**Hand-over after the customer visit: laser-guided robot vacuum that also mops**

The customer builds floor-care machines for a large appliance brand. The brand renegotiates every year, so they want 70 euros ex works at the start and 3 % less each year after. Volume is 300,000 a year.

The robot works alone in flats, on hard floors and short rugs.

- It passes between chair legs 360 mm apart and under furniture with 110 mm of room.
- Dry, it weighs no more than 3.5 kg, because people carry it upstairs.
- The fan is rated for 5,000 Pa. The robot holds 400 ml of dust and 270 ml of water.
- It runs on 14.4 V at 40 W rated power, for at least 45 minutes on a new battery.
- It travels at 0.25 m/s or more and crosses door strips and rug edges 7 mm high, also when full.
- It notices furniture before it pushes with more than 5 N.
- Somebody will lean on it: 150 N on the highest point.
- Dust and water come out without turning the robot over. Hair must come off the main brush without tools.

The brand's dock stays as it is. It gives 20 V through two sprung contacts, 70 mm apart and 52 mm behind the robot's nose, which reach from 5 to 12 mm above the floor. Household safety follows IEC 60335-2-2, and the laser must be class 1.

The maker is a plastics moulder with its own assembly hall. Its largest press closes with 400 t. Line workers change with the season, so neighbouring plugs must not fit each other's sockets.

Retail shelves already hold robots like this. The brand will compare emptying, suction and price, in that order.

**Design reasoning**

## What the brief asks of the machine

Full, the robot weighs 3.0 + 0.35 = 3.35 kg, or 33 N. If the drive axle carries all of it, each wheel takes 16 N. Forty watts for 45 minutes is 30 Wh. Three cells of 2,600 mAh hold 28 Wh, so the pack has four: 14.4 × 2.6 = 37 Wh.

Dust and water together need 670 ml under a lid 79 mm high. This volume decides the layout.

## Sharing out a 324 mm circle

From front to rear come caster, battery, roller, and then one box for dust and water. The fan stands to the left of the box. The laser sits over the battery and the roller.

| Choice | Taken | Alternative | Why it loses |
|---|---|---|---|
| Fan | beside the box | between roller and box | its 72 mm leave 121 cm² of plan; × 4.8 cm = 580 ml, under 670 |
| Dust and water | one box from the rear | separate bin and tank | a second latch, a second opening and a second trip for the owner |
| Wheel motor | on the arm's pivot | on the axle line, inboard | from x = 103 a 31 mm motor reaches 72, inside the trough's end at 84 |
| Laser drive | motor beside, round belt | motor under the turntable | the centre is taken by the power coils and the light link |

Water sits behind the axle. By estimate the dry centre of mass lies 12 mm ahead of it: 3.0 kg × 12 = 36 kg·mm. Water and dust bring about as much the other way. A tail roller, 0.5 mm off the floor, catches the tail.

## Crossing a strip with 33 N on two wheels

The pan clears the floor by 9 mm and the charging pads by 8.6. On a 7 mm strip, a 70 mm wheel has a lever of √(35² − 28²) = 21 mm. It needs 16.4 N × 21 mm = 0.34 N m if both wheels climb at once.

| Axis | Need | Motor and gears give |
|---|---|---|
| Wheel, 59.8:1 | 0.34 N m on a strip | 0.11 rated, 0.52 peak; 82 rpm |
| Roller, 7.4:1 | carpet drag, to be measured | 48 mN m, peak 150; 1,200 rpm |
| Side brush, 39:1 | bristle drag, to be measured | 23 mN m, peak 115; 150 rpm |
| Laser, 5.8:1 | bearing and belt drag | 3 mN m; 330 rpm |

At peak torque the last wheel mesh carries 0.52 / 0.018 = 29 N. Its 12-tooth pinion sees 29 / (4.5 × 0.8 × 0.33) = 24 MPa, briefly. A 688 ball bearing carries the wheel beside the hub.

Each wheel hangs on an arm that drops 26 mm. A spring of 0.38 N/mm, stretched 38 mm, pulls with 14 N on a 33 mm lever. That presses the raised tyre down with 8.5 N, and the fully dropped one with 5 N. At full drop a switch stops the drives.

Brushed motors serve the price. So do shared pieces: the wheels and the side brush use the same motor pinion and first gear, and both arms take the same cover.

## Picking up dirt on an uneven floor

The roller turns in a trough that swings 3 degrees each way about a pivot 50 mm ahead, so the roller floats 2.6 mm up or down. A folded silicone seal joins the trough to a fixed inlet frame. Nothing rubs, and the deck sinks by its own weight. The guard's nose is a ramp, so a rug edge lifts it, by up to 1.3 mm at the ramp's foot. A strip higher than 5 mm must lift the robot as well.

Air passes the box, a pleated filter and a foam-sealed duct to the fan. The fan sits in three rubber grommets, and its neck is 1.2 mm clear of the duct.

## Touching furniture, and being leaned on

Two sprung arms push the bumper forward and hold flags in light gates. Pushed 4 mm back, each spring gives 0.109 × 20.3 = 2.2 N. At the bumper that makes 2 × 2.2 × 24 / 28.9 = 3.7 N, plus friction.

The laser looks out through three slots between posts 5.4 mm wide. The cap stands on the wall of the laser base. All four posts of the base lie ahead of the turret's centre, so a rear tongue rests on the inlet frame.

The cap's disc is 3 mm thick and has 2.2 mm of air over the rotor. With its edge clamped, a disc of 1.8 mm would bend 150 × 33² / (64π × 1,300) = 0.6 mm under 150 N from a flat palm. But the edge stands on only three posts; if it is free to tilt, such a disc bends about four times as far, 2.4 mm, onto the rotor. At 3 mm and free to tilt, it bends 4 × 0.6 × (1.8 / 3)³ = 0.5 mm under the palm, and 2.5 times as far, 1.3 mm, under an elbow at its middle. These sums take the whole edge as held up; on three points alone a bare disc bends 0.067 × 150 × 33² / 6,000 = 1.8 mm under the elbow. The rim between the posts makes it less.

## Pieces and how they are made

At 300,000 a year, moulds pay for nearly every plastic piece. The upper shell covers under 800 cm²; at 40 MPa it needs up to 320 t. Two cavities would exceed the press. One is enough: 300,000 × 45 s = 3,750 hours.

| Pieces | Material | Process and what it asks |
|---|---|---|
| Chassis | PC-ABS V0 | moulded; 3 mm floor |
| Turret cap, laser parts | PC-ABS | moulded; 3 mm disc on the cap |
| Upper shell, battery cover | ABS V0 | moulded; slides for grille and box opening |
| Lid, bumper, hoods, deck, duct | ABS | moulded; 0.6° draft, leaning shut-offs |
| Box and its lids | PC | moulded; tough, for falls at the sink |
| Wheel arms, gear cases | PA6-GF30 | moulded; stiff, to hold gear centres |
| Gears | acetal, PA6 | precision moulded; gates off the thrust faces |
| Motor pinions, pulley | brass | turned; pinions hobbed |
| Roller core | ABS | extruded and sawn; slots run straight |
| Tyres | TPE | moulded over the hubs |
| Seals | silicone, EPDM, foam | compression moulded or die-cut |
| Charging pads | brass, nickel plated | progressive die |
| Springs | stainless steel | coiled |

Bought are motors, fan, pump, battery, range head, filter, bearings, sensors, switches and screws.

## Leads that go in one way

One main board lies across the front with its sockets round the edge. Neighbours with different pins differ in series or pin count. Leads to the fan and the pump pass round the outside of the wheel hoods. Battery, laser and key leads have loops, so each is plugged in with its part lifted clear. No lead enters the box: a Hall switch senses its magnet. Hoses are 4 × 2 mm silicone.

## Building and opening it

Wheel arms, side drive, fan and pump go into the chassis from above, the deck and the battery from below. The battery cover also closes the deck's pivots. Main board, box, shell, laser unit, cap and lid follow, then the bumper. Roller, guard, side brush and mop come last.

For service the lid unsnaps and the laser unit lifts out through the shell. Two finger latches free the guard; the roller then slides 6 mm sideways off its drive square and comes out.

## Check against the brief

| Target | Verdict |
|---|---|
| 360 mm gap | met: 324 wide, 330 over the side brush's sweep |
| 110 mm height | met: 100 |
| 3.5 kg dry | met: 3.0 |
| 5,000 Pa | met by the fan's rating, but not under the 40 W limit with brushes and wheels at their ratings: that leaves the fan 22 W at most, and 5,000 × (22 / 26)^(2/3) = 4,500 Pa; loss to the roller to be tested |
| 400 ml dust, 270 ml water | met to the brim: about 410 ml (87 cm² × 4.7 cm) and 285 ml; how much dust goes in before it blocks the inlet flap is to be tested |
| 14.4 V, 40 W | met only once the controller's limit is programmed: the ratings add up to 39 W without the loudspeaker, but the brushes' and wheels' 11.1 W are shaft power, at 70 % efficiency 15.9 W drawn; that makes 44 W, and the controller comes on top. So the controller reads the whole draw on a shunt and slows the fan to keep to 40 W, which leaves the fan at most 40 − (44 − 26) = 22 W; the suction this costs is to be measured |
| 45 minutes | 56 minutes at 40 W, new (37.4 / 40); holds up to a mean draw of 49 W, to be tested |
| 0.25 m/s | met: 0.30 |
| 7 mm strips, full | not met aslant until the side brush's hub is changed; the rest to be tested: torque suffices, but both wheels need grip of 0.75 to climb unaided, and the mop plate must ride up. It lies 4 mm off the floor, where a blunt front would catch, so its front is a ramp, 11 mm long, that starts at 7.4 mm. The cloth begins behind the ramp; whether its edge catches is part of the test. The side brush's hub also hangs 4 mm off the floor, and without a ramp: a strip taken aslant strikes it before the caster climbs, so its underside must slope up to more than 7 mm at the ends of its arms, and the pan needs a recess above them |
| 5 N on furniture | 3.7 N from the springs; friction to be tested |
| 150 N on top | to be tested; by the sums above the cap's disc bends 1.3 to 1.8 mm under an elbow, with 2.2 mm of air over the rotor |
| Emptying upright | met: press the button, pull the box |
| Brush without tools | met: two finger latches, then the roller slides out |
| Dock | met: pads 70 apart, 52 behind the nose, 8.6 high |
| IEC 60335-2-2 | to be tested, including the chassis resin's flame grade; as the chassis encloses the battery, it is V0 like the cover, which costs more per kilo |
| Laser class 1 | met by the range head's rating |
| Plugs | met: neighbouring sockets differ in series or pin count; sockets of the same type lie at least 51 mm apart |
| 400 t press | met at 40 MPa |
| 70 euros, then 3 % less a year | not costed; served by brushed motors, shared gears and the single box. Pieces, moulds and assembly must be added up before the moulds are ordered |
| 300,000 a year | open: one cavity for each large piece is enough at 45 s, but chassis, shell and lid together take 11,250 press hours, and a year has 8,760. The lid needs a second press of 250 t or more; the maker must say whether it has one free |

Accepted weak spots: with a full tank and no mop, the robot settles on its tail roller. A square sill higher than the pan stops it. The side brush needs a screwdriver.

The fan's power limit needs its shunt on the main board from the start. Its software can follow the moulds, but before the rating plate is printed.

design.py (build123d, millimetres) builds the pieces and their assembly, and ends with product, the parts list, where each made piece names the folder of its shop programs. Its other words: bodies: what moves as one, the first standing still; joins: how the copies of a body hold; joints: a tree, each at 0 in the pose drawn; after: joints that move first; holds_by: the pair that keeps a setting, or hand, or load; stops: copies that meet at the end of a range; couples: gears, screws, belts and cables; followers: pushed along until they touch; rolls: how it runs on the floor; springs: their two ends; cables: drawn only; order: each copy with the way it comes from, and how far; show: about six seconds of the product at work; comes_out: pulls right out; along: threaded on before the wire is fixed; bends: pressed aside as the other moves; in_place: wound, tied or threaded where it sits; limbs: a latch, tab or flap that bends as part of its piece; yearly: how many are made in a year; spec: the ratings, loads, sizes and flows of such a product; turn: leaves its place by turning; drives: what moves each axis; tools: tool points with their payload. Part 1 of 5:

FILE: design.py
"""Round laser-guided robot vacuum and mop. The front is toward -y, the robot's left toward +x."""
import math
from functools import cache

from build123d import *


# ---- Moulding and fastening
DRAFT, CASE_DRAFT = 0.6, 1
SHUT_OFF = 3  # lean of the edges along which the halves of a mould shut on each other
SKIN, WALL, THIN = 2.8, 2, 1.6
COVE, ROOT = 0.8, 0.5  # radii in the inside corners of thin walls, and at the roots of ribs
PILOT, CLEAR, BOSS = 2.05, 2.9, 5.4  # for 2.6 mm thread-forming screws
SMALL_PILOT, SMALL_CLEAR, SMALL_BOSS = 1.75, 2.4, 4.6  # for 2.2 mm ones
PILOT_DEPTH, LEAD_IN = 7.5, 0.4
HOOK_T, BARB, RAMP = 1.1, 0.7, (-0.15, 0.45)  # a barb's back slopes at 50 degrees, so a firm pull frees it

# ---- Skin
BODY_R, RIM_R = 162, 161
SKIRT_Z, TOP_Z = 20, 79
LID_R, LID_Z = 145, 76
FLANGE_R = 149.3
LIP_R, LIP_Z, LIP_ARC = 164.3, 27.2, 77.5
BUMPER_END, WALL_START = 6, 14  # the gap lies between them
END_LAND, END_BEVEL = 0.7, 15  # inside the bumper's ends
LEDGE_Z, DECK_Z = 73.5, 73.3
APRON_R, APRON_Z, APRON_Y, ARCH_Z = 155, 26.2, -16, 68
BAY_X, BAY_TOP = 124, 65
JAMB_FLARE = 27  # the jambs of the box's opening lead the box in and free the mould's slide
GRILLE_FROM, GRILLE_STEP, GRILLE_COLUMNS = 16.8, 1.02, 19  # degrees behind the left side
GRILLE_Z, GRILLE_RISE, GRILLE_ROWS, GRILLE_D = 34.5, 2.85, 11, 2.2
GRILLE_WAY = GRILLE_FROM + GRILLE_STEP * (GRILLE_COLUMNS - 1) / 2
WINDOW_W, WINDOW_H, WINDOW_Z = 63, 22, 53
KEY_Y, KEY_L, KEY_W = -110, 36, 18
TURRET_Y, TURRET_TOP = -41, 100.2
CAP_Z, CAP_LUG = 70.5, 2.6
CAP_R, CAP_TOP_R, CAP_DISC = 36, 34.2, 3  # the disc keeps off the rotor when somebody leans on it
SLOT_Z, SLOT_TOP, CAP_POST_W = 82, 91, 5.4
LID_HOOKS = [(40, -128, 270), (-40, -128, 270), (40, 128, 90), (-40, 128, 90), (135, 0, 0), (-135, 0, 180)]
LID_CATCH_Z, LID_PLINTH_Z = 67.7, 73.9

# ---- Chassis
FLOOR_Z, FLOOR_TOP = 9, 12
PAN_Y, PAN_R, SHELF_Z = 4, 140, 20.2
PARAPET_Z, GUSSETS = 41, (-42, 10, 44)
TOWERS, TOWER_Z = [(31, -141.5), (114, -84), (123, 86)], 64
WELL_X, WELL_FRONT, WELL_BACK, WELL_Z, WELL_TOP = 72, -85, -41, 43.5, 46
HATCH_Y = WELL_BACK + 1.8
HATCH_SCREWS = [(50, -91.5), (79, -76)]
BATTERY = (142.5, 42.6, 30)
BATTERY_PLUG, BATTERY_PLUG_AT, PLUG_HATCH = (16, 12.6, 5.6), (61, -60), (38, 70.5, -70, -50.5)
PAD_AT, PAD_W, PAD_L, PAD_T, PAD_LEG_W, PAD_LEG_H = (35, -112), 15, 18, 0.4, 8, 7
PAD_FACE_L, PAD_BEND_R = 14.8, 0.5
DROP_SENSORS, DROP_SENSOR = [(46, -131, 19), (144, -16, 90)], (18, 8, 7)  # at the rim: ahead of the caster, and ahead and outboard of the tyres
SENSOR_Z, SENSOR_HOOK_W = SHELF_Z + SKIN, 6.6
HALL, HALL_X, BOX_HALL_Y, MOP_HALL_Y = (4, 8, 3), -99.2, 48.4, 80  # they tell whether the box and the mop are fitted
MAGNET_D, MAGNET_H, BOX_MAGNET_X = 6, 3, -88.5
SPEAKER_AT, SPEAKER_Z = (86, -100), 23

# ---- Caster
CASTER_Y, CASTER_TRAIL, CASTER_D, CASTER_W = -116, 6, 26, 18
FORK_R, FORK_Z, FORK_TOP, SOCKET_TOP = 20.5, 28.2, 35, 46
STEM_D, STEM_HEAD_D, STEM_HEAD_H, STEM_GROOVE_D, STEM_TOP = 4, 7, 1.5, 3.2, 48.5
GRIP_WIRE, GRIP_D = 0.45, 4.65
TAIL_Y, TAIL_D, TAIL_W, TAIL_CLEAR, TAIL_LUG, TAIL_RAMP = 140, 8, 10, 0.5, 3, 15  # roller that carries the tail when the box is full
TAIL_Z, TAIL_X = TAIL_CLEAR + TAIL_D / 2, TAIL_W / 2 + 0.3

# ---- Gear trains: (module, pinion teeth, wheel teeth) from the motor outward
SHIFT, BACKLASH = 0.3, 0.16  # in modules
WHEEL_TRAIN = [(0.5, 12, 45), (0.6, 12, 51), (0.8, 12, 45)]
SIDE_TRAIN = [(0.5, 12, 45), (0.6, 12, 36), (0.6, 12, 42)]
ROLLER_TRAIN = [(0.6, 16, 48), (0.8, 13, 32)]
WHEEL_SPANS, SIDE_SPANS, ROLLER_SPANS = ([m * (a + b) / 2 for m, a, b in train] for train in (WHEEL_TRAIN, SIDE_TRAIN, ROLLER_TRAIN))
CASE_DEPTH, SIDE_DEPTH, CASE_WALL, REGISTER_H = 10.4, 14.4, 1.7, 3
PIN_D, PIN_SEAT, JOURNAL_D, STUB_D, SQUARE, SQUARE_L = 2, 1.98, 8, 5, 5.6, 6
BEARING_Z, BEARING_GRIP, PIN_Z, PIN_BOSS, STUB_L = -3.6, 0.08, -3.5, 4.2, 2.25
PINION_Z, PINION_W, KNURL = 2.6, 4, 0.02
FIRST_WHEEL, UPPER_WHEEL, IDLER_WHEEL = (3.6, 6.6), (7, 9.9), (7.1, 10)  # heights of the wheels that run free on pins
SQUARE_GATE, GATE_DIMPLE = (1.9, 1.9), (1.6, 0.6)  # an output gear's gate lies in a corner of its square, over a dimple of the socket
END_PLAY, GEAR_GATE_R = 0.2, 3.2  # their gates lie outside the thrust bosses, 0.5 or more off the next face
ROLLER_PINION_Z, ROLLER_PINION_W, ROLLER_SCREW_Z = 6.4, 3.6, 1.4
# can, length, boss, boss height, screw pitch, thread, shaft, shaft length
MOTOR_370 = (24.4, 30.8, 6.4, 1.6, 17, 2, 2, 7)
MOTOR_385 = (27.7, 37.8, 10, 2, 16, 2.5, 2.3, 10)
MOTOR_300 = (24.4, 12.3, 6, 1.2, 17, 2, 2, 8)

# ---- Wheel modules
AXLE_Y, WHEEL_D, WHEEL_W, HUB_D, TREADS = 4, 70, 16, 62, 18
AXLE_Z, ARM_X, PIVOT_Z = WHEEL_D / 2, 120, 29
ARM_L = sum(WHEEL_SPANS)
ARM_RISE = math.degrees(math.asin((AXLE_Z - PIVOT_Z) / ARM_L))
PIVOT_Y = AXLE_Y - ARM_L * math.cos(math.radians(ARM_RISE))
WHEEL_DROP, LEVER_L, PEG_D = 27, 34, 4
NOSE_R, TAIL_R, SLEEVE_D, TRUNNION_D = 14.4, 21, 28.4, 6
ARM_EARS = [(14, 17), (14, -17), (ARM_L + 21.9, 0)]
BAY_IN, BAY_OUT, BAY_FRONT, BAY_BACK, HOOD_Z = 101.8, 134.6, -66.8, 40.6, 56.1
HOOD_TOP = HOOD_Z + THIN
HOOD_SCREWS, HOOD_DOWELS, DOWEL_D = [(140, -34), (140, 26), (113, -72.5)], [(140, 18), (121, -72.5)], 2.4
HOOD_CLEAR, HOOD_FLOAT = 3.1, 0.6  # the front dowel locates a hood; its rear dowel and screw float so far each way in slots
SPRING_X, SPRING_POST_Y = 127.5, 34
SWITCH_AT, SWITCH_PITCH = (109, -35.55), 6.5
HUB_WEB_Z = BEARING_Z - SQUARE_L - 0.1

# ---- Brush deck
ROLLER_Y, ROLLER_Z, ROLLER_D = -12, 19, 38
TUBE_D, TUBE_BORE, TUBE_L, BLADE_LEAN = 20, 9, 152, 2.5
FOOT_R, NECK_R, FOOT_W, NECK_W, SLOT_PLAY = 6.2, 8, 4, 2, 0.1  # T-shaped feet of the blades and bristle strips
TROUGH_X, TROUGH_R, TROUGH_Z, TROUGH_WALL = 84, 23, 6, 2.5
DECK_PIVOT_Y, DECK_PIVOT_Z, DECK_FLOAT = -62, 17, 3
DECK_ARM_X, DECK_ARM_T, DECK_TRUNNION_D = 74.5, 3, 5
THROAT_X0, THROAT_X1, THROAT_Z0, THROAT_Z1, THROAT_END = -46, 2, 24, 38, 14.5
FRAME_X0, FRAME_X1, FRAME_Y, FRAME_BACK, PILLAR_Z = -62, 18, 16.2, 18.2, 34
SEAL_T, SEAL_Y, SEAL_FOLD, SEAL_RIM, INLET_GASKET_RIM, INLET_GASKET_T = 0.55, 11.8, 7.5, 9, 11.5, 3
SEAL_SEAT_Y = FRAME_BACK - SEAL_T
ROLLER_LEAN = 12
ROLLER_EARS = [(6.5, 16.3), (6.5, -16.3), (43, 12.8)]
ROLLER_MOUNTS = [(21, 12.5), (13, -20.5)]
GUARD_Z, GUARD_TOP, NOSE_Y, HEEL_Y = 3.9, TROUGH_Z - 0.1, -49, -37
TOE_X, TOE_W, TOE_Y, TOE_Z, TOE_TOP = 64, 12, -33.9, 7.8, 9.7
CLIP_X, CLIP_OUT, CLIP_Y, CLIP_BACK, CLIP_TOP, GUARD_CATCH_Z = 70.5, 78.2, 11.5, 15, 24, 13.1
LIP_TONGUES, TONGUE_W = (-56, -28, 0, 28, 56), 20
BLOCK_W, BLOCK_H = 19, 19

# ---- Side brush
SIDE_AT, SIDE_Z, SIDE_WAYS = (-92, -89), 39, (60, 14, -4)
SIDE_EARS = [(-5.4, -14.8), (29, 30.6), (29, 3.2)]
SIDE_MOUNTS = [(51.5, 7), (-13.2, 12.6)]
SIDE_JOURNAL_END, BRUSH_R, BRUSH_HEEL_R, BRUSH_TURN = 24.2, 76, 48, 139  # the tips sweep past the side and the nose

# ---- Laser unit
LASER_Z, LASER_TOP = 61, 62.8
LASER_MOUNTS = [(42, -5), (33, -31)]
CAP_SCREW_R, CAP_SCREW_WAYS = 41.5, (90, 210, 330)
LASER_BEARING_Z, TABLE_Z, TABLE_TOP = 64, 71, 72.8
DRUM_R, PULLEY_R, BELT_D, BELT_Z = 27, 4, 1.5, 67.3
PULLEY_BORE, PULLEY_FLANGE_R, PULLEY_H, PULLEY_GROOVE = 2, 5.5, 4.4, 2
LASER_MOTOR_AT = (-34, 34)
ROTOR_R, ROTOR_Z, ROTOR_TOP = 30.5, 69.2, 95
HEAD_Z, HEAD_SCREW_X, OPTIC_X, OPTIC_Z = 79, 21, 11, 86.5
CODE_R, CODE_TEETH, TOOTH_ARC, INDEX_ARC, BASE_BOARD_X = 21.6, 15, 12, 6, 33
TONGUE_AT, TONGUE_R, TUB_WALL, WEB_Y = (0, 51), 8.2, 1.8, 39.5

# ---- Bumper mechanism
BUMPER_TRAVEL, BUMPER_YAW, GUIDE_FLOAT, STRIP_R, STRIP_ARC = 4, 0.8, 2, 147, 57
STRIP_SCREW_R, STRIP_SCREW_WAYS, RUNNER_WAYS = 161, (14, 33, 52), (24, 62, 84)
GUIDE_X, GUIDE_Y, SWING_Y = 141.6, -48, -STRIP_R - 1
FEELER_POST_D = 5.2
FEELER_AT, FEELER_Z, FEELER_TIP, FEELER_TAIL, FEELER_PEG = (62, -127), 43, 28.9, 32, 24
ANCHOR_Y, FEELER_SPRING_Z = -83, 49

# ---- Box, air and water
BOX_Z, BOX_FLOOR, BOX_RIM, BOX_TOP, BOX_R, BOX_WALL = 12.2, 14.7, 62.4, 64.6, 161.3, 2.5
BOX_COVE, SLOT_COVE = BOX_WALL / 2, 1  # radii in the corners of its rooms and of the filter's slot
BOX_FRONT, BOX_RIGHT, BOX_LEFT, WING_X, WING_Y = 20, -95, 22, 123.5, 100
BOX_GUIDE_X, BOX_GUIDE_END = BOX_RIGHT + 0.45, 90  # the duct seal presses the box's drafted wall against this guide of the chassis
LAND_Y, LAND_RIM = BOX_FRONT + 0.15, INLET_GASKET_RIM + 0.5  # an upright land on the box's drafted front squeezes the inlet gasket evenly
STEP_AT, STEP_END_X, PARTITION_Y, JOG_X, TANK_LEFT, TANK_RIGHT = (46, 117), 100, 108, -32, 95, -112.5
BOX_SLANT = math.degrees(math.atan2(STEP_AT[0] - BOX_LEFT, STEP_AT[1] - BOX_FRONT))
BOX_GATE, GATE_GROOVE = (-26, 90), (10, 0.6)  # the vestige of the box's gate runs in a groove of the chassis
PORT_Y, PORT_W, PORT_Z0, PORT_Z1 = 65, 52, 19, 33
PORT_X = BOX_LEFT + (PORT_Y - BOX_FRONT) * math.tan(math.radians(BOX_SLANT))
FILTER_W, FILTER_H, FILTER_T, FILTER_PLAY, PLENUM = 66, 48, 12, 0.6, 7  # of the filter's slot
FILTER_SEAL_W, FILTER_SEAL_T, FILTER_SEAL_GAP = 10, 2, 1.4  # a foam band round the filter, and the gap into which it is squeezed
HINGE_X, HINGE_Y, HINGE_Z, HINGE_L, KNUCKLE_R, KNUCKLE_W, LID_SWING = -98.4, 46, 61.6, 30, 3.2, 6, 133
HINGE_SEAT, HINGE_BORE = 2.98, 3.2
DUST_CATCH_Z, DUST_TAB_Z, DUST_LATCH_W, DUST_LID_Z, DUST_GASKET_T = 48, 41.4, 14, 63.2, 1.2
BUTTON_W, BUTTON_Z, BUTTON_R = 40, 41, 162.2
LATCH_Y, LATCH_Z, LATCH_TURN, LATCH_SPRING_Y, LATCH_SEAT_Z, LATCH_ARM_Z = 139, 60.6, 8, 149, 45, 59.8
TOOTH_R, TOOTH_Y, GRIP_Z = 19.7, 146, 33
FILL_AT, FILL_D, TAB_L, SCOOP_D = (-62, 126), 14, 20, 18
VALVE_X, VALVE_Z, COUPLING_Y, NEEDLE_L, NEEDLE_BORE = -103, 20.5, 95, 11, 1.5
BALL_D, SEAT_Z, SEAT_D, CAGE_END, VALVE_LIFT = 5, 4.5, 3.4, 115.5, 1.6
VALVE_FLANGE_D, VALVE_FLANGE_T = 10, 1.2
FLAP_PEGS, FLAP_PEG_Z, FLAP_ROOT_Z = (THROAT_X0 + 10, THROAT_X1 - 10), 53, 48
FAN_AT, FAN_Z, FAN_R, FAN_EAR_R, FAN_EAR_WAYS, FAN_OUTLET_WAY = (80, 77), 41, 36, 42, (28, 135, 260), 15
SNOUT, BOOT_MOUTH, BOOT_X = (-35.5, -12, 41, 58), (-52, -8.5, 32, 65), 45  # across the fan's outlet and in height
GROMMET_D, GROMMET_WAIST, GROMMET_BORE, GROMMET_LIP, SHOULDER_L = 9, 6.2, 4, 2, 5.7
DUCT_PLAN = [(2.3, -32), (14, -32), (62, 5), (64, 34), (50, 45), (30, 43), (14, 32), (2.3, 32)]
DUCT_Z, DUCT_TOP, DUCT_WALL, DUCT_SEAL_T, FAN_SEAT_T = 13.4, 38.6, 2.5, 4, 3.5
DUCT_HOLE_D = 32  # the fan's neck floats clear in it
FENCE_SHIFT = 0.15  # toward the box, so that the fence backs the duct against the push of its seal
PUMP_AT, PUMP_Z, PUMP_EAR = (-128, 62), 36, 13.5
OUTLET_AT, HOSE_D, HOSE_BORE = (106, 57), 4, 2
MOP_R, MOP_FRONT, MOP_Z, MOP_TOP, MOP_HOOK_AT, MOP_CATCH_Z = 131, 42, 4, 6.6, (108, 68), 17
MOP_FOOT, MOP_NOSE_Z = 53, 7.4  # the ramp's foot, and its height at the front
MOP_TOE_X, MOP_TOE_W, MOP_TOE_Y, MOP_LEDGE_Z = 13.5, 7, 134.8, 10.3
CLOTH_T = 5  # free; the floor squeezes its pile to MOP_Z

# ---- Boards
BOARD_T, MAIN_Z, KEY_BOARD_Z, SENSE_Y = 1.6, 56, 66.4, -153
MAIN_HALF = [(43, -85), (49, -68), (97, -68), (97, -100), (56, -135.5)]
MAIN_SCREWS = [(62, -83.5), (13, -130)]
KEY_BOARD, KEY_SCREW_X, KEY_PITCH, KEY_PIVOT_Z, KEY_TRUNNION_X = (44, 40), 17.5, 18, 74.7, 13.2
SENSE_BOARD, SENSE_SCREW_X, RECEIVER_X, LAMP_X = (46, 17), 18, 3.8, 11.4
# Side-entry sockets round the main board's edge, the battery's on its underside: pitch, pins, x, y, and the turn of a mouth that faces forward at 0
# Neighbours whose pins differ also differ in series or in pin count, so a lead in the wrong place doesn't go in
SOCKETS = {"battery": (3, 3, 57.5, -73, 180), "roller": (2, 2, 72.5, -73.5, 180), "fan": (2, 6, 87, -73.5, 180), "dock": (2, 2, 43, -130, 0),
           "left wheel": (1.25, 6, 93.4, -85.75, 90), "left switch": (1.25, 3, 93.4, -96, 90), "right wheel": (1.25, 6, -93.4, -85.75, -90), "right switch": (1.25, 3, -93.4, -96, -90),
           "pump": (1.5, 2, -79, -73, 180), "laser": (1.25, 5, -62, -71.6, 180), "speaker": (1.25, 2, 82, -108.2, 41), "left drop": (1.25, 4, 70, -118.6, 41),
           "side brush": (1.25, 2, -82, -108.2, -41), "right drop": (1.25, 4, -70, -118.6, -41), "infrared": (1.25, 6, 0, -131.9, 0), "keys": (1.25, 4, -22, -89.2, 180),
           "box and mop": (1.25, 4, -90, -71.6, 180)}
# Molex Micro-Fit, JST PH, ZH and GH by pitch: width over the pin row, depth behind and ahead of the middle, height
SOCKET_SIZES = {3: (6.65, 4.95, 4.95, 4.4), 2: (5.9, 1.6, 4.4, 5.5), 1.5: (4.5, 2, 4, 3.7), 1.25: (4.5, 1.6, 2.45, 4.25)}
SOCKET_CLIP_D, SOCKET_CLIPS = 2.4, [(SOCKETS["battery"][2] + dx, SOCKETS["battery"][3] + 0.35) for dx in (-5.15, 5.15)]  # holes for the Micro-Fit header's retention clips
KEY_SOCKET, SENSE_SOCKET = (-13, -16.4, 0), (0, -1.5, 0)


# ==== Sketches and features

def polar(r, way, about=(0, 0)):
    return about[0] + r * math.cos(math.radians(way)), about[1] + r * math.sin(math.radians(way))


def pairs(places):
    """Each place on the left, followed by its image on the right."""
    return [(side * p[0], p[1], *(side * a for a in p[2:])) for p in places for side in (1, -1)]


def disc(d, *places):
    with BuildSketch() as sketch:
        with Locations(*(places or [(0, 0)])):
            Circle(d / 2)
    return sketch.sketch


def poly(*points, r=0):
    with BuildSketch() as sketch:
        with BuildLine():
            Polyline(*points, close=True)
        make_face()
        if r:
            fillet(sketch.vertices(), r)
    return sketch.sketch


def rect(x0, x1, y0, y1, r=0):
    return poly((x0, y0), (x1, y0), (x1, y1), (x0, y1), r=r)


def oblong(w, h, r=0):
    return rect(-w / 2, w / 2, -h / 2, h / 2, r)


def stadium(length, width):
    with BuildSketch() as sketch:
        SlotOverall(length, width)
    return sketch.sketch


def hull(a, ra, b, rb):
    """Two circles and the tangents between them."""
    way = math.degrees(math.atan2(b[1] - a[1], b[0] - a[0]))
    side = math.degrees(math.acos((ra - rb) / math.dist(a, b)))
    with BuildSketch() as sketch:
        with BuildLine():
            ThreePointArc(polar(ra, way + side, a), polar(ra, way + 180, a), polar(ra, way - side, a))
            ThreePointArc(polar(rb, way + side, b), polar(rb, way, b), polar(rb, way - side, b))
            for turn in (way + side, way - side):
                Line(polar(ra, turn, a), polar(rb, turn, b))
        make_face()
    return sketch.sketch


def grown(outline, amount):
    """The outline, larger all round by amount."""
    return Face(outline.face().outer_wire().offset_2d(amount, Kind.INTERSECTION))


def rounded(outline, radius):
    """The outline with every corner rounded."""
    return outline.face().fillet_2d(radius, outline.face().vertices())


def at(x, y, way=0):
    return Location((x, y, 0), (0, 0, way))


def both(shape):
    return [shape, shape.mirror(Plane.YZ)]


def prism(outlines, z0, z1, draft=DRAFT, on=Plane.XY):
    """Outlines extruded from z0 to z1; they narrow toward z1 by the draft."""
    solids, way = [], Vector(0, 0, z1 - z0)
    for outline in outlines if isinstance(outlines, list) else [outlines]:
        for face in outline.faces():
            solid = Solid.extrude(Pos(0, 0, z0) * face, way)
            if draft:
                sides = [f for f in solid.faces() if abs(f.normal_at().Z) < 0.5]
                solid = solid.draft(sides, Plane((0, 0, z0), z_dir=way), draft)
            solids.append(on * solid)
    return solids


def block(outline, z0, z1, draft=DRAFT, on=Plane.XY):
    return prism(outline, z0, z1, draft, on)[0]


def pad(outlines, z0, z1, draft=DRAFT, on=Plane.XY):
    add(prism(outlines, z0, z1, draft, on))


def pocket(outlines, z0, z1, draft=DRAFT, on=Plane.XY):
    add(prism(outlines, z0, z1, draft, on), mode=Mode.SUBTRACT)


def holes(d, places, z0, z1, on=Plane.XY):
    pocket(disc(d, *places), z0, z1, 0, on)


def coved(outline, floor, mouth, radius=COVE, draft=DRAFT):
    """The room of a pocket that widens from its floor, and whose floor meets its walls in a cove."""
    room = block(outline, floor, mouth, -draft)
    return room.fillet(radius, edges_at(room, floor))


def rooted(rib, z, radius):
    """The rib with a cove round its root, where it stands on a face at z."""
    box, margin = rib.bounding_box(), radius + 0.2
    plan = rect(box.min.X - margin, box.max.X + margin, box.min.Y - margin, box.max.Y + margin)
    body = rib.fuse(block(plan, z, z - math.copysign(0.5, box.center().Z - z), 0))
    return body.fillet(radius, inside_corners(body, edges_at(body, z)))


def edges_at(shape, z):
    return shape.edges().filter_by(lambda edge: all(abs((edge @ t).Z - z) < 0.001 for t in (0, 0.4, 1)))


def inside_corners(part, edges):
    """Those of the edges at which two faces meet in a notch of 45 degrees or more."""
    faces = {}
    for face in part.faces():
        for edge in face.edges():
            faces.setdefault(edge, []).append(face)

    def notch(edge):
        a, b = (face.normal_at(edge @ 0.5) for face in (faces[edge][0], faces[edge][-1]))
        return a.get_angle(b) > 45 and part.is_inside(edge @ 0.5 + 0.02 * (a - b))
    return edges.filter_by(notch)


def turned(*profile, centre=(0, 0), arc=360, middle=180, blends=()):
    """A profile of (r, z) revolved about z; blends rounds its corners, as (number of the corner, radius)."""
    section = poly(*profile).face()
    for corner, radius in blends:
        section = section.fillet_2d(radius, [section.vertices().sort_by_distance(profile[corner])[0]])
    return at(*centre, middle - arc / 2) * Solid.revolve(Plane.XZ * section, arc, Axis.Z)


def ring(bore, outside, z0, z1):
    return turned((bore / 2, z0), (outside / 2, z0), (outside / 2, z1), (bore / 2, z1))


def post(place, z0, z1):
    """A screw boss that stands on a wall at z0."""
    return block(disc(BOSS, place), z1, z0, -DRAFT)


def post_core(place, z0, z1):
    """Its pilot hole with a lead-in, and the pin that cores a tall one from below."""
    floor = z1 - PILOT_DEPTH
    pilot = turned((0, floor), (PILOT / 2 - 0.06, floor), (PILOT / 2 + 0.03, z1 - 0.4), (PILOT / 2 + 0.4, z1), (0, z1), centre=place)
    return [pilot] + (prism(disc(2.6, place), floor - THIN, z0, -DRAFT) if floor - z0 > 5 else [])


def countersunk_holes(d, head, places, z0, z1):
    add([turned((0, z0), (head / 2, z0), (d / 2, z0 + (head - d) / 2), (d / 2, z1), (0, z1), centre=place) for place in places], mode=Mode.SUBTRACT)


def lead_in(d, places, z, inward):
    """Chamfers the mouths, at z, of holes that run upward (inward = 1) or downward (-1)."""
    floor = z + inward * LEAD_IN
    add([turned((0, z), (d / 2 + LEAD_IN, z), (d / 2, floor), (0, floor), centre=place) for place in places], mode=Mode.SUBTRACT)


def square_socket(size, z0, z1):
    """Takes a drive square; its mouth is at z0."""
    mouth = size + 2 * LEAD_IN
    pocket(oblong(size, size, 0.5), z0, z1)
    pocket(oblong(mouth, mouth, 0.5 + LEAD_IN), z0, z0 + math.copysign(1.5 * LEAD_IN, z1 - z0), 45)
    holes(GATE_DIMPLE[0], pairs([(SQUARE_GATE[0], s * SQUARE_GATE[1]) for s in SIDES]), z1, z1 + math.copysign(GATE_DIMPLE[1], z1 - z0))


def snap_hook(x, y, way, root, catch, width=8, lean=DRAFT, tip=0.75):
    """A snap arm from z = root; its barb points along way and catches at z = catch."""
    s = math.copysign(1, catch - root)
    barb = [(0, RAMP[0]), (BARB, RAMP[1]), (BARB, RAMP[1] + 0.3), (-0.1, 2.3), (-tip, 2.3)]
    section = poly((0, root), *[(u, catch + s * v) for u, v in barb], (-HOOK_T - 0.1, root))
    outline = block(rect(-3, 3, -width / 2, width / 2), root, catch + 3 * s, lean)
    return at(x, y, way) * (block(section, -width, width, 0, Plane.XZ) & outline)


def hook_window(x, y, way, root, catch, width=8):
    """The opening, in a wall up to SKIN thick, through which the mould forms the barb of an upright hook; its flanks lean with those of the hook."""
    foot, top, under = catch + RAMP[0], catch + RAMP[1], root - SKIN - 1
    side = poly((-0.15, under), (1.2 + (top - under) * math.tan(math.radians(SHUT_OFF)), under), (1.2, top), (BARB, top), (0, foot))
    flanks = oblong(8, width)
    return at(x, y, way) * (block(side, -width, width, 0, Plane.XZ) & block(flanks, root, top + 1, SHUT_OFF).fuse(block(flanks, root, under, -SHUT_OFF)))


def gear_outline(module, teeth, shift):
    """Involute teeth of 20 degrees, the first along +x."""
    pitch, pressure = module * teeth / 2, math.radians(20)
    base, tip, root = pitch * math.cos(pressure), pitch + module * (1 + shift), pitch - module * (1.25 - shift)
    thick = module * (math.pi / 2 + 2 * shift * math.tan(pressure) - BACKLASH / 2)
    involute = lambda a: math.tan(a) - a
    half = lambda r: math.degrees(thick / 2 / pitch + involute(pressure) - involute(math.acos(min(base / r, 1))))
    flank = [(r, half(r)) for r in (max(base, root), (max(base, root) + tip) / 2, tip)]
    edges, step = [], 360 / teeth
    for k in range(teeth):
        for side in (-1, 1):
            edges.append(Edge.make_three_point_arc(*[polar(r, k * step + side * a) for r, a in flank]))
            if base > root:
                edges.append(Edge.make_line(polar(root, k * step + side * half(root)), polar(base, k * step + side * half(root))))
        edges.append(Edge.make_line(polar(tip, k * step - half(tip)), polar(tip, k * step + half(tip))))
        edges.append(Edge.make_line(polar(root, k * step + half(root)), polar(root, (k + 1) * step - half(root))))
    return Face(Wire(edges))


def pinion_teeth(stage):
    return gear_outline(stage[0], stage[1], SHIFT)


def wheel_teeth(stage):
    return gear_outline(stage[0], stage[2], -SHIFT)


def meshed(train, centres, last=0):
    """Where each shaft of a train lies, turned so that its teeth mesh; the output is turned by last."""
    turns = [last]
    for (_, small, large), a, b in reversed(list(zip(train, centres, centres[1:]))):
        way = math.degrees(math.atan2(a[1] - b[1], a[0] - b[0]))
        turns.insert(0, way + 180 + ((way - turns[0]) * large + 180) / small)
    return [at(*centre, turn) for centre, turn in zip(centres, turns)]


# ==== Frames and places that follow from the sizes

SIDES = (1, -1)
ARM_FRAMES = [Plane((s * ARM_X, PIVOT_Y, PIVOT_Z), (0, *polar(1, ARM_RISE)), (s, 0, 0)).location for s in SIDES]
WHEEL_CENTRES = [(sum(WHEEL_SPANS[:k]), 0) for k in range(4)]
PEG_AT = polar(LEVER_L, 90 + WHEEL_DROP / 2 - ARM_RISE)
PEG_Y, PEG_Z = polar(LEVER_L, 90 + WHEEL_DROP / 2, (PIVOT_Y, PIVOT_Z))
WHEEL_SPRING_L = SPRING_POST_Y - PEG_Y - PEG_D / 2
ROLLER_FRAME = Plane((TROUGH_X, ROLLER_Y, ROLLER_Z), (0, *polar(1, 90 + ROLLER_LEAN)), (1, 0, 0)).location
ROLLER_CENTRES = [(sum(ROLLER_SPANS[k:]), 0) for k in range(3)]
SIDE_FRAME = Location((*SIDE_AT, SIDE_Z), (180, 0, 0))
SIDE_CENTRES = [(0, 0)]
for span, way in zip(SIDE_SPANS[::-1], SIDE_WAYS):
    SIDE_CENTRES.insert(0, polar(span, way, SIDE_CENTRES[0]))
SIDE_POSTS = [(SIDE_AT[0] + x, SIDE_AT[1] - y) for x, y in SIDE_MOUNTS]
LASER_POSTS = [(x, TURRET_Y + y) for x, y in pairs(LASER_MOUNTS)]
CAP_SCREWS = [polar(CAP_SCREW_R, way) for way in CAP_SCREW_WAYS]
FAN_EARS = [polar(FAN_EAR_R, way) for way in FAN_EAR_WAYS]
FAN_POSTS = [(FAN_AT[0] + x, FAN_AT[1] + y) for x, y in FAN_EARS]
PUMP_POSTS = [(PUMP_AT[0], PUMP_AT[1] + s * PUMP_EAR) for s in SIDES]
STRIP_SCREWS = pairs([polar(STRIP_SCREW_R, way - 90) for way in STRIP_SCREW_WAYS])
PORT = at(PORT_X, PORT_Y, -BOX_SLANT)
ANCHOR_X = FEELER_AT[0] - FEELER_PEG
FEELER_SPRING_L = ANCHOR_Y - FEELER_AT[1] - 3
OUTLET = at(*FAN_AT, FAN_OUTLET_WAY)
MOP_HOOKS = [(s * MOP_HOOK_AT[0], MOP_HOOK_AT[1], 90 - 90 * s) for s in SIDES]
SENSOR_HOOKS = [(*polar(DROP_SENSOR[1] / 2 + 0.1, way + 90, (x, y)), way - 90) for x, y, way in pairs(DROP_SENSORS)]
SENSOR_CATCH_Z = SENSOR_Z + DROP_SENSOR[2] + 0.1
BALL_Y = COUPLING_Y + NEEDLE_L + math.sqrt(BALL_D ** 2 - NEEDLE_BORE ** 2) / 2
VALVE_SPRING_Y = BALL_Y + 1.7
HALL_SEATS = [(HALL_X, BOX_HALL_Y), (HALL_X, MOP_HALL_Y)]
BOX_MAGNET, MOP_MAGNET = (BOX_MAGNET_X, BOX_HALL_Y, BOX_Z + 0.1), (HALL_X, MOP_HALL_Y, FLOOR_Z - MAGNET_H - 0.1)
FRONT = Plane.XZ  # sketches seen from ahead: x across, y up, and depth toward -y
FLANK = Plane.YZ  # sketches seen from the left: x rearward, y up, and depth toward +x


# ==== Skin

def rim_profile(inner_r, inner_z):
    """The side wall, which leans in, and the dished rim on top of it."""
    return [(0, SKIRT_Z), (BODY_R, SKIRT_Z), (RIM_R, TOP_Z + 0.2), (inner_r, inner_z)]


@cache
def shell_body():
    """The upper shell before it is hollowed."""
    with BuildPart() as body:
        add(turned(*rim_profile(LID_R + 1.8, 76.7), (LID_R + 0.5, 75.8), (LID_R + 0.4, LEDGE_Z), (0, LEDGE_Z), middle=90, blends=[(2, 1.2)]))
        add(block(rect(-200, 200, WALL_START, 200), SKIRT_Z, TOP_Z + 1), mode=Mode.INTERSECT)
        add(block(disc(2 * APRON_R, (0, PAN_Y)), SKIRT_Z, LEDGE_Z) & block(rect(-200, 200, -200, WALL_START + 4), SKIRT_Z, TOP_Z, 0))
        add(turned((0, LEDGE_Z - 1), (LID_R - 3, LEDGE_Z - 1), (LID_R - 3.1, LEDGE_Z), (LID_R - 5, LID_Z), (0, LID_Z)))
    return body.part


def grille_pins(depth=14):
    pins = []
    for column in range(GRILLE_COLUMNS):
        for row in range(column % 2, GRILLE_ROWS, 2):
            place = (*polar(RIM_R - 4, GRILLE_FROM + column * GRILLE_STEP), GRILLE_Z + row * GRILLE_RISE)
            pins.append(Solid.make_cylinder(GRILLE_D / 2, depth, Plane(place, z_dir=(*polar(1, GRILLE_WAY), 0))))
    return pins


def laser_tub(extra=0):
    """Round the drum, the belt and the tongue that rests on the inlet frame."""
    return hull((0, 0), CAP_R + extra, LASER_MOTOR_AT, 13 + extra) + hull((0, 0), CAP_R + extra, TONGUE_AT, TONGUE_R + extra)


def laser_outline(extra=0, d=2 * CAP_R):
    return disc(d) + [hull((0, 0), 12 + extra, p, 4.2 + extra) for p in pairs(LASER_MOUNTS) + CAP_SCREWS] + laser_tub(extra)


def guide_notches():
    plan, under = rect(GUIDE_X - GUIDE_FLOAT, 170, GUIDE_Y - 2.1, GUIDE_Y + 2.1 + BUMPER_TRAVEL), LEDGE_Z - SKIN
    return both(block(plan, under, LEDGE_Z + 1, -DRAFT).fuse(block(plan, under, 67, SHUT_OFF)))


def shell_hollow():
    """The room inside the rear wall and its rim."""
    under = LEDGE_Z - SKIN
    return turned((0, 19), (BODY_R - SKIN, 19), (RIM_R - SKIN, 76.2), (LID_R + 3.1, 74.3), (LID_R + 2.9, under), (0, under), middle=90, blends=[(2, SKIN / 2), (3, SKIN / 2)])


def apron_openings():
    """For the chassis rim, the bumper's arms and its board; their edges lean, and the mould's parting follows them."""
    rim = disc(2 * APRON_R + 0.6, (0, PAN_Y)) & rect(-200, 200, -200, WALL_START + 6)
    openings = [(rim, APRON_Z), (rect(-200, 200, -200, APRON_Y), FEELER_Z + 4.5), (rect(-SENSE_BOARD[0], SENSE_BOARD[0], -200, -130), ARCH_Z)]
    return [block(plan, top, 19, -SHUT_OFF) for plan, top in openings]


def between_jambs(x, radius):
    """A plan that flares to the rear, through the two points at which a wall of that radius is x off the middle."""
    half = [polar(reach, 90 - JAMB_FLARE, (x, math.sqrt(radius ** 2 - x ** 2))) for reach in (-12, 2 * radius)]
    return poly(*half, *[(-u, v) for u, v in half[::-1]])


def bay_opening():
    return block(between_jambs(BAY_X + 0.5, BODY_R), 19, BAY_TOP, 0)


def make_upper_shell():
    under = LEDGE_Z - SKIN
    with BuildPart() as shell:
        add(shell_body())
        add(shell_hollow() & block(rect(-200, 200, WALL_START + SKIN, 200), 19, TOP_Z), mode=Mode.SUBTRACT)
        apron = block(disc(2 * (APRON_R - WALL), (0, PAN_Y)), 19, under)
        add(apron.fillet(WALL / 2, edges_at(apron, under)) & block(rect(-200, 200, -200, WALL_START + 6), 19, TOP_Z, 0), mode=Mode.SUBTRACT)
        add(turned((0, under - 1), (LID_R - 4.7, under - 1), (LID_R - 4.8, under), (LID_R - 6.7, DECK_Z), (0, DECK_Z), blends=[(3, SKIN / 2)]), mode=Mode.SUBTRACT)
        add(apron_openings(), mode=Mode.SUBTRACT)
        add(bay_opening(), mode=Mode.SUBTRACT)
        add(guide_notches(), mode=Mode.SUBTRACT)  # bumper guides
        add(grille_pins(), mode=Mode.SUBTRACT)
        for place, top in zip(pairs(TOWERS), (72.5, 72.5, 73, 73, 75.5, 75.5)):
            add(post(place, top, TOWER_Z))
        holes(PILOT, pairs(TOWERS), TOWER_Z, TOWER_Z + PILOT_DEPTH + 0.5)
        ribs = [rect(x - 0.8, x + 0.8, BOX_FRONT + 0.5, y) for x, y in ((-85, 108), (-55, 124), (-25, 134), (5, 136), (30, 132))] + [rect(-85, 30, y - 0.8, y + 0.8) for y in (26, 60, 94)]
        pad(ribs, DECK_Z, BAY_TOP - 0.05)  # ribs that keep the dust lid down on its gasket
        wall = block(rect(STEP_AT[0] + 6, STEP_END_X - 2, STEP_AT[1] - 3.2, STEP_AT[1] - 0.8), DECK_Z, APRON_Z + 0.5)  # wall between box and fan
        add([wall, rooted(wall, DECK_Z, WALL / 2) & block(disc(2 * LID_R - 9), under - 1, LID_Z, 0)])
        bay = [rect(BOX_RIGHT - 11.2, BOX_RIGHT - 9.2, BAY_BACK + 4, WING_Y - 2), PORT * rect(3.4, 5.4, -51, -12), PORT * rect(3.4, 5.4, 30, 48)]
        bay += [rect(x0, x1, FRAME_Y - 2.05, FRAME_Y - 0.05) for x0, x1 in ((BOX_RIGHT - 3, -14), (13, BOX_LEFT + 4))]
        pad(bay, DECK_Z, 52.5)  # walls of the box's bay
        pad([rect(x - 0.8, x + 0.8, FRAME_Y - 1, FRAME_BACK + 0.4) for x in (-55, -25)], DECK_Z, LASER_Z + 0.1)  # keep the inlet frame down
        add(rooted(block(rect(BOX_LEFT + 12, BAY_IN - 4, 26.6, 28.8), DECK_Z, 34), DECK_Z, WALL / 2))  # wall between fan and roller
        ribs = [rect(x - 0.8, x + 0.8, y, -83.2) for x, y in ((28, -132), (52, -124), (76, -110))] + [rect(28, x, y - 0.8, y + 0.8) for x, y in ((90, -96), (52, -116))] + [rect(0, 90, -84.8, -83.2)]
        pad([side for rib in ribs for side in both(rib)], DECK_Z, BAY_TOP + 0.2)  # ribs over the main board
        pad(both(at(SWITCH_AT[0], SWITCH_AT[1] - 3) * oblong(7, 2)), DECK_Z, HOOD_TOP + 6.1)  # keep the drop switches on their pins
        pocket(at(0, TURRET_Y) * laser_outline(0.8, 78), DECK_Z, LID_Z, 0)  # with the lid off, cap, belt and laser unit come out here
        for x, y, way in LID_HOOKS:
            pad(at(x, y, way) * rect(0.2, 2.3, -6, 6), DECK_Z, LID_CATCH_Z + 0.05)
            pocket(at(x, y, way) * rect(-2.4, 0.2, -4.4, 4.4), DECK_Z, LID_Z, 0)
            pocket(at(x, y, way) * rect(0, 1.1, -4.4, 4.4), LID_PLINTH_Z - 0.2, LID_Z, 0)
        key_bosses = pairs([(KEY_SCREW_X, KEY_Y)])
        pad(both(rect(KEY_W / 2 + 0.5, KEY_SCREW_X - 1, KEY_Y - 2, KEY_Y + 2)), DECK_Z, KEY_PIVOT_Z - 2.8, 0)  # seats of the key oval
        pad(disc(SMALL_BOSS + 0.2, *key_bosses), DECK_Z, KEY_BOARD_Z + BOARD_T)
        holes(SMALL_PILOT, key_bosses, KEY_BOARD_Z, DECK_Z + 1)
        pocket(at(0, KEY_Y, 90) * stadium(KEY_L + 1, KEY_W + 1), DECK_Z, LID_Z, 0)
        pocket(at(0, KEY_Y) * oblong(2 * (KEY_TRUNNION_X + 1), 2.6), KEY_PIVOT_Z - 1.25, LID_Z, 0)  # with room for the vestige of the oval's gate
    return shell.part


def make_lid():
    with BuildPart() as lid:
        add(turned((0, LID_Z), (LID_R - 4.6, LID_Z), (LID_R - 3, 74), (LID_R, 74), (LID_R - 0.03, 76), (LID_R - 2, TOP_Z), (0, TOP_Z), blends=[(5, 1.5)]))
        add(turned((CAP_R - 1, TOP_Z - 1), (CAP_R + 5, TOP_Z - 1), (CAP_R + 5, TOP_Z), (CAP_R + 1.2, TOP_Z + 1.4), (CAP_R - 1, TOP_Z + 1.4), centre=(0, TURRET_Y), blends=[(3, 3)]))  # collar
        pocket(disc(2 * CAP_R - 0.2, (0, TURRET_Y)), LID_Z, TOP_Z + 2, 1)
        pocket(at(0, KEY_Y, 90) * stadium(KEY_L + 0.7, KEY_W + 0.5), LID_Z, TOP_Z, 0)
        add([snap_hook(*hook, LID_Z, LID_CATCH_Z) for hook in LID_HOOKS])
        pad([at(*hook) * rect(-0.5, 0.9, -4.2, 4.2) for hook in LID_HOOKS], LID_Z, LID_PLINTH_Z, 0)
    return lid.part


def cap_slots(reach=40):
    """The three slots between the posts; the first post faces forward."""
    half = CAP_POST_W / 2
    corner = polar(half / math.sin(math.radians(60)), 60)
    ends = [polar(reach, 0, (0, half)), polar(2 * reach, 60), polar(reach, 120, polar(half, 30))]
    return [block(at(0, 0, way) * poly(corner, *ends), SLOT_Z, SLOT_TOP, 0) for way in (270, 30, 150)]


def make_turret_cap():
    with BuildPart() as cap:
        add(turned((CAP_R - WALL, CAP_Z), (CAP_R, CAP_Z), (CAP_TOP_R, TURRET_TOP), (0, TURRET_TOP), (0, TURRET_TOP - CAP_DISC), (CAP_TOP_R - 1.9, TURRET_TOP - CAP_DISC), blends=[(2, 1.6), (5, 0.5)]))
        add(cap_slots(), mode=Mode.SUBTRACT)
        pad([hull(polar(CAP_R + 2, way), 3.5, polar(CAP_SCREW_R, way), 3.4) for way in CAP_SCREW_WAYS], CAP_Z, CAP_Z + CAP_LUG, 0)  # lugs
        holes(CLEAR, CAP_SCREWS, CAP_Z, CAP_Z + CAP_LUG)
    return cap.part


def make_key_oval():
    with BuildPart() as key:
        pad(at(0, 0, 90) * stadium(KEY_L, KEY_W), 73.4, TOP_Z + 0.1)
        fillet(key.faces().sort_by(Axis.Z)[-1].edges(), 0.4)
        add(coved(at(0, 0, 90) * stadium(KEY_L - 3.1, KEY_W - 3.1), TOP_Z - 1.5, 73.4), mode=Mode.SUBTRACT)
        pad(disc(2.2, (0, KEY_PITCH / 2), (0, -KEY_PITCH / 2)), TOP_Z - 1.5, KEY_BOARD_Z + BOARD_T + 5.2)  # plungers
        add(both(block(disc(2.4, (0, KEY_PIVOT_Z)), KEY_W / 2 - 1, KEY_TRUNNION_X, 0, FLANK)))  # trunnions
    return key.part


@cache
def bumper_body():
    """The bumper before it is hollowed."""
    with BuildPart() as body:
        add(turned(*rim_profile(FLANGE_R, 77), (0, 77), middle=270, blends=[(2, 1.2)]))
        add(block(rect(-200, 200, -200, BUMPER_END), SKIRT_Z, TOP_Z + 1), mode=Mode.INTERSECT)
        lip = turned((RIM_R, SKIRT_Z), (LIP_R, SKIRT_Z), (LIP_R - 0.1, 25.2), (RIM_R, LIP_Z + 0.8), arc=180, middle=270, blends=[(2, 2.2)])
        add(lip & block(poly((0, 0), polar(200, LIP_ARC - 90), (200, -200), (-200, -200), polar(200, 270 - LIP_ARC)), SKIRT_Z, 30, 10))
    return body.part


def window_outline(extra=0):
    return Pos(0, WINDOW_Z) * stadium(WINDOW_W + 2 * extra, WINDOW_H + 2 * extra)


def bumper_tail():
    """The room between the bumper's ends. Its flanks bevel their inner corners, so the edge along which the mould parts leans."""
    half = [polar(reach, 90 - END_BEVEL, (BODY_R - END_LAND, BUMPER_END)) for reach in (-14, 6)]
    return block(poly(*half, *[(-x, y) for x, y in half[::-1]]), SKIRT_Z, 76, SHUT_OFF)


def make_bumper():
    with BuildPart() as bumper:
        add(bumper_body())
        add(turned((0, SKIRT_Z), (BODY_R - SKIN, SKIRT_Z), (RIM_R - SKIN, 76.3), (FLANGE_R, 74.7), (FLANGE_R + 0.05, TOP_Z), (0, TOP_Z), middle=270, blends=[(2, SKIN / 2)]), mode=Mode.SUBTRACT)
        add(turned((150, SKIRT_Z), (LIP_R - SKIN, SKIRT_Z), (LIP_R - SKIN - 0.1, 24), (158.5, 26.5), (150, 26.5), arc=2 * LIP_ARC - 2, middle=270), mode=Mode.SUBTRACT)
        add([bumper_tail() & end for end in prism(both(rect(RIM_R - SKIN - 0.6, 170, -20, 20)), SKIRT_Z, TOP_Z, 0)], mode=Mode.SUBTRACT)
        for way in STRIP_SCREW_WAYS:  # screw bosses that run up the wall
            add([side & bumper_body() for side in both(at(0, 0, way - 90) * block(rect(STRIP_SCREW_R - 2.3, 166, -2.3, 2.3), SKIRT_Z, 77.5, -DRAFT))])
        holes(SMALL_PILOT, STRIP_SCREWS, SKIRT_Z, SKIRT_Z + 5.6)
        add([rib & bumper_body() for rib in prism(both(rect(GUIDE_X, 160, GUIDE_Y - 2, GUIDE_Y + 2)), 76.2, 70.5)])  # guide ribs
        runners = [at(0, 0, s * way - 90) * rect(FLANGE_R + 0.3, 160, -0.8, 0.8) for way in RUNNER_WAYS for s in SIDES]
        pad(runners, 76.6, LEDGE_Z + 0.1)  # they slide on the shell's ledge
        pocket(window_outline(0.1), 150, 170, 0, FRONT)
    return bumper.part


def wall_layer(outer, inner):
    """A layer of the side wall, between two depths under its surface."""
    return turned((BODY_R - inner, SKIRT_Z), (BODY_R - outer, SKIRT_Z), (RIM_R - outer, TOP_Z + 0.2), (RIM_R - inner, TOP_Z + 0.2), arc=60, middle=270)


def make_window():
    bosses = pairs([(SENSE_SCREW_X, WINDOW_Z)])
    with BuildPart() as window:
        add(block(window_outline(), 150, 170, 0, FRONT) & wall_layer(0, SKIN + 0.4))
        add(block(window_outline(2.5), 150, 170, 0, FRONT) & wall_layer(SKIN + 0.03, SKIN + 1.2))  # weld flange
        pad(disc(SMALL_BOSS + 0.2, *bosses), 158, -SENSE_Y, on=FRONT)
        holes(SMALL_PILOT, bosses, -SENSE_Y, 5.6 - SENSE_Y, FRONT)
    return window.part


def make_light_holder():
    with BuildPart() as holder:  # it fills the gap between board and window, so that no lamp shines into a receiver
        pad(at(0, WINDOW_Z) * oblong(SENSE_BOARD[0] - 1, 11.6, 2), -SENSE_Y, 160, on=FRONT)
        add(wall_layer(-5, SKIN + 1.25), mode=Mode.SUBTRACT)
        wells = [at(s * x, WINDOW_Z) * oblong(w, 8.4, 0.5) for x, w in ((RECEIVER_X, 6.2), (LAMP_X, 3.6)) for s in SIDES]  # the vane between the receivers gives the dock's bearing
        pocket(wells + [disc(SMALL_BOSS + 0.3, *pairs([(SENSE_SCREW_X, WINDOW_Z)]))], -SENSE_Y, 160, -DRAFT, FRONT)
    return holder.part

def make_bumper_strip():
    with BuildPart() as strip:
        add(turned((STRIP_R - 1, SKIRT_Z - THIN), (LIP_R - 0.83, SKIRT_Z - THIN), (LIP_R - 0.8, SKIRT_Z), (STRIP_R - 1, SKIRT_Z), arc=2 * STRIP_ARC, middle=270))
        holes(2 * (STRIP_R + GUIDE_FLOAT), [(0, GUIDE_FLOAT)], SKIRT_Z - THIN, SKIRT_Z)  # its ends stand off the chassis, so that the bumper can swing
        pad(at(0, SWING_Y) * stadium(12, 1.8), SKIRT_Z, SKIRT_Z + 2.8, 0)  # the bumper slides and swings on this peg
        countersunk_holes(SMALL_CLEAR, 3.85, STRIP_SCREWS, SKIRT_Z - THIN, SKIRT_Z)
    return strip.part


def make_bumper_arm():
    with BuildPart() as arm:
        pad([hull((0, 0), 4.4, (FEELER_TIP, 0), 2.5), hull((0, 0), 4.4, (-FEELER_TAIL, 0), 2.5)], 0, 3, 0)
        pad(at(-FEELER_TAIL, 0) * oblong(1.4, 4), 3, MAIN_Z - FEELER_Z - 2.4)  # flag
        pad(disc(3, (-FEELER_PEG, 0)), 3, 9.5)  # spring peg
        holes(FEELER_POST_D + 0.25, [(0, 0)], 0, 3)
    return arm.part


# ==== Chassis

def wheel_bay(extra=0):
    return rect(BAY_IN - extra, BAY_OUT + extra, BAY_FRONT - extra, BAY_BACK + extra, 2.5 + extra)


def hatch_outline(extra=0):
    half = [(84 + extra, HATCH_Y), (84 + extra, -80 - extra), (76 + extra, -88 - extra), (58 + extra, -88 - extra), (54 + extra, -96 - extra), (46 - extra, -96 - extra), (42 - extra, -88 - extra)]
    return poly(*half, *[(-x, y) for x, y in half[::-1]])


@cache
def well_body():
    """The battery well, the ledge for its cover and the pockets for the brush deck's arms, before they are hollowed."""
    with BuildPart() as body:
        pad(rect(-WELL_X - SKIN, WELL_X + SKIN, WELL_FRONT - SKIN, HATCH_Y, 3.6), FLOOR_Z + 1, WELL_TOP)
        pad(hatch_outline(1.8), FLOOR_Z + 1, FLOOR_TOP + 1.8, 0)
        pad(both(rect(WELL_X - 3, DECK_ARM_X + 5.4, DECK_PIVOT_Y - 7.4, HATCH_Y)), FLOOR_Z + 1, 23.4)
        pad(both(rect(WELL_X, DECK_ARM_X + 8.7, DECK_PIVOT_Y - 4.5, DECK_PIVOT_Y + 4.5)), FLOOR_Z + 1, 21.6)
    return body.part


def wheel_openings():
    return prism(both(wheel_bay()), FLOOR_Z - 1, PIVOT_Z, -DRAFT)


def box_bay():
    front, step = WING_Y - 0.2, STEP_AT[1] - 0.2
    plan = poly((-BAY_X, front), (0, front), (0, step), (STEP_END_X - 0.2, step), (WING_X - 3.2, front), (BAY_X, front), (BAY_X, 200), (-BAY_X, 200))
    plan += rect(VALVE_X - VALVE_FLANGE_D, VALVE_X + VALVE_FLANGE_D, front - VALVE_FLANGE_T, WING_Y)  # relief for the tank valve's flange
    return block(plan - disc(2 * PAN_R - 5, (0, PAN_Y)), FLOOR_TOP, 30, -DRAFT)


def gate_groove():
    width, depth = GATE_GROOVE
    return block(hull(BOX_GATE, width / 2, (BOX_GATE[0], BODY_R), width / 2), FLOOR_TOP, FLOOR_TOP - depth, 45)


def duct_outline(extra=0):
    return poly(*DUCT_PLAN, r=4) if not extra else poly(*[tuple(v)[:2] for v in corners(grown(poly(*DUCT_PLAN), extra))], r=max(4 + extra, 0.6))


def corners(face):
    return [edge @ 0 for edge in face.outer_wire().order_edges()]


def sensor_windows():
    return [hook_window(*hook, SENSOR_Z, SENSOR_CATCH_Z, SENSOR_HOOK_W) for hook in SENSOR_HOOKS]


def arm_slots():
    """For the arms of the brush deck; they open at the back of the battery well."""
    return prism(both(rect(DECK_ARM_X - 0.28, DECK_ARM_X + DECK_ARM_T + 0.28, DECK_PIVOT_Y - 5, HATCH_Y + 1)), 21.7, FLOOR_Z + 1, -SHUT_OFF)


def pan_profile():
    """The underside of the pan."""
    return [(0, FLOOR_Z), (PAN_R, FLOOR_Z), (PAN_R + 6.5, SHELF_Z)]


def tail_lugs():
    """Their ramps lift the tail roller over a sill."""
    side = poly((TAIL_Y - 3 - TAIL_RAMP, FLOOR_Z), (TAIL_Y - 3, 1.4), (TAIL_Y + 1.8, 1.4), (TAIL_Y + 3.3, 3.6), (TAIL_Y + 3.5, FLOOR_Z))
    return both(block(side, 0, 20, 0, FLANK) & block(rect(TAIL_X - 0.05, TAIL_X + TAIL_LUG, 0, 200), FLOOR_Z, 0))


def tail_bore(reach=TAIL_X + TAIL_LUG):
    return block(disc(2.96, (TAIL_Y, TAIL_Z)), -TAIL_X - TAIL_LUG, reach, 0, FLANK)


def mop_toe(play, end, reach=WALL):
    """The plan of the mop plate's left toe, or of its slot."""
    return rect(MOP_TOE_X - MOP_TOE_W / 2 - play, MOP_TOE_X + MOP_TOE_W / 2 + play, MOP_TOE_Y - reach, end)


def toe_seats():
    """The room for the mop plate's toes above their ledges."""
    return prism(both(mop_toe(0.2, MOP_TOE_Y + 3.3, 5.2)), MOP_LEDGE_Z, FLOOR_TOP, 0)
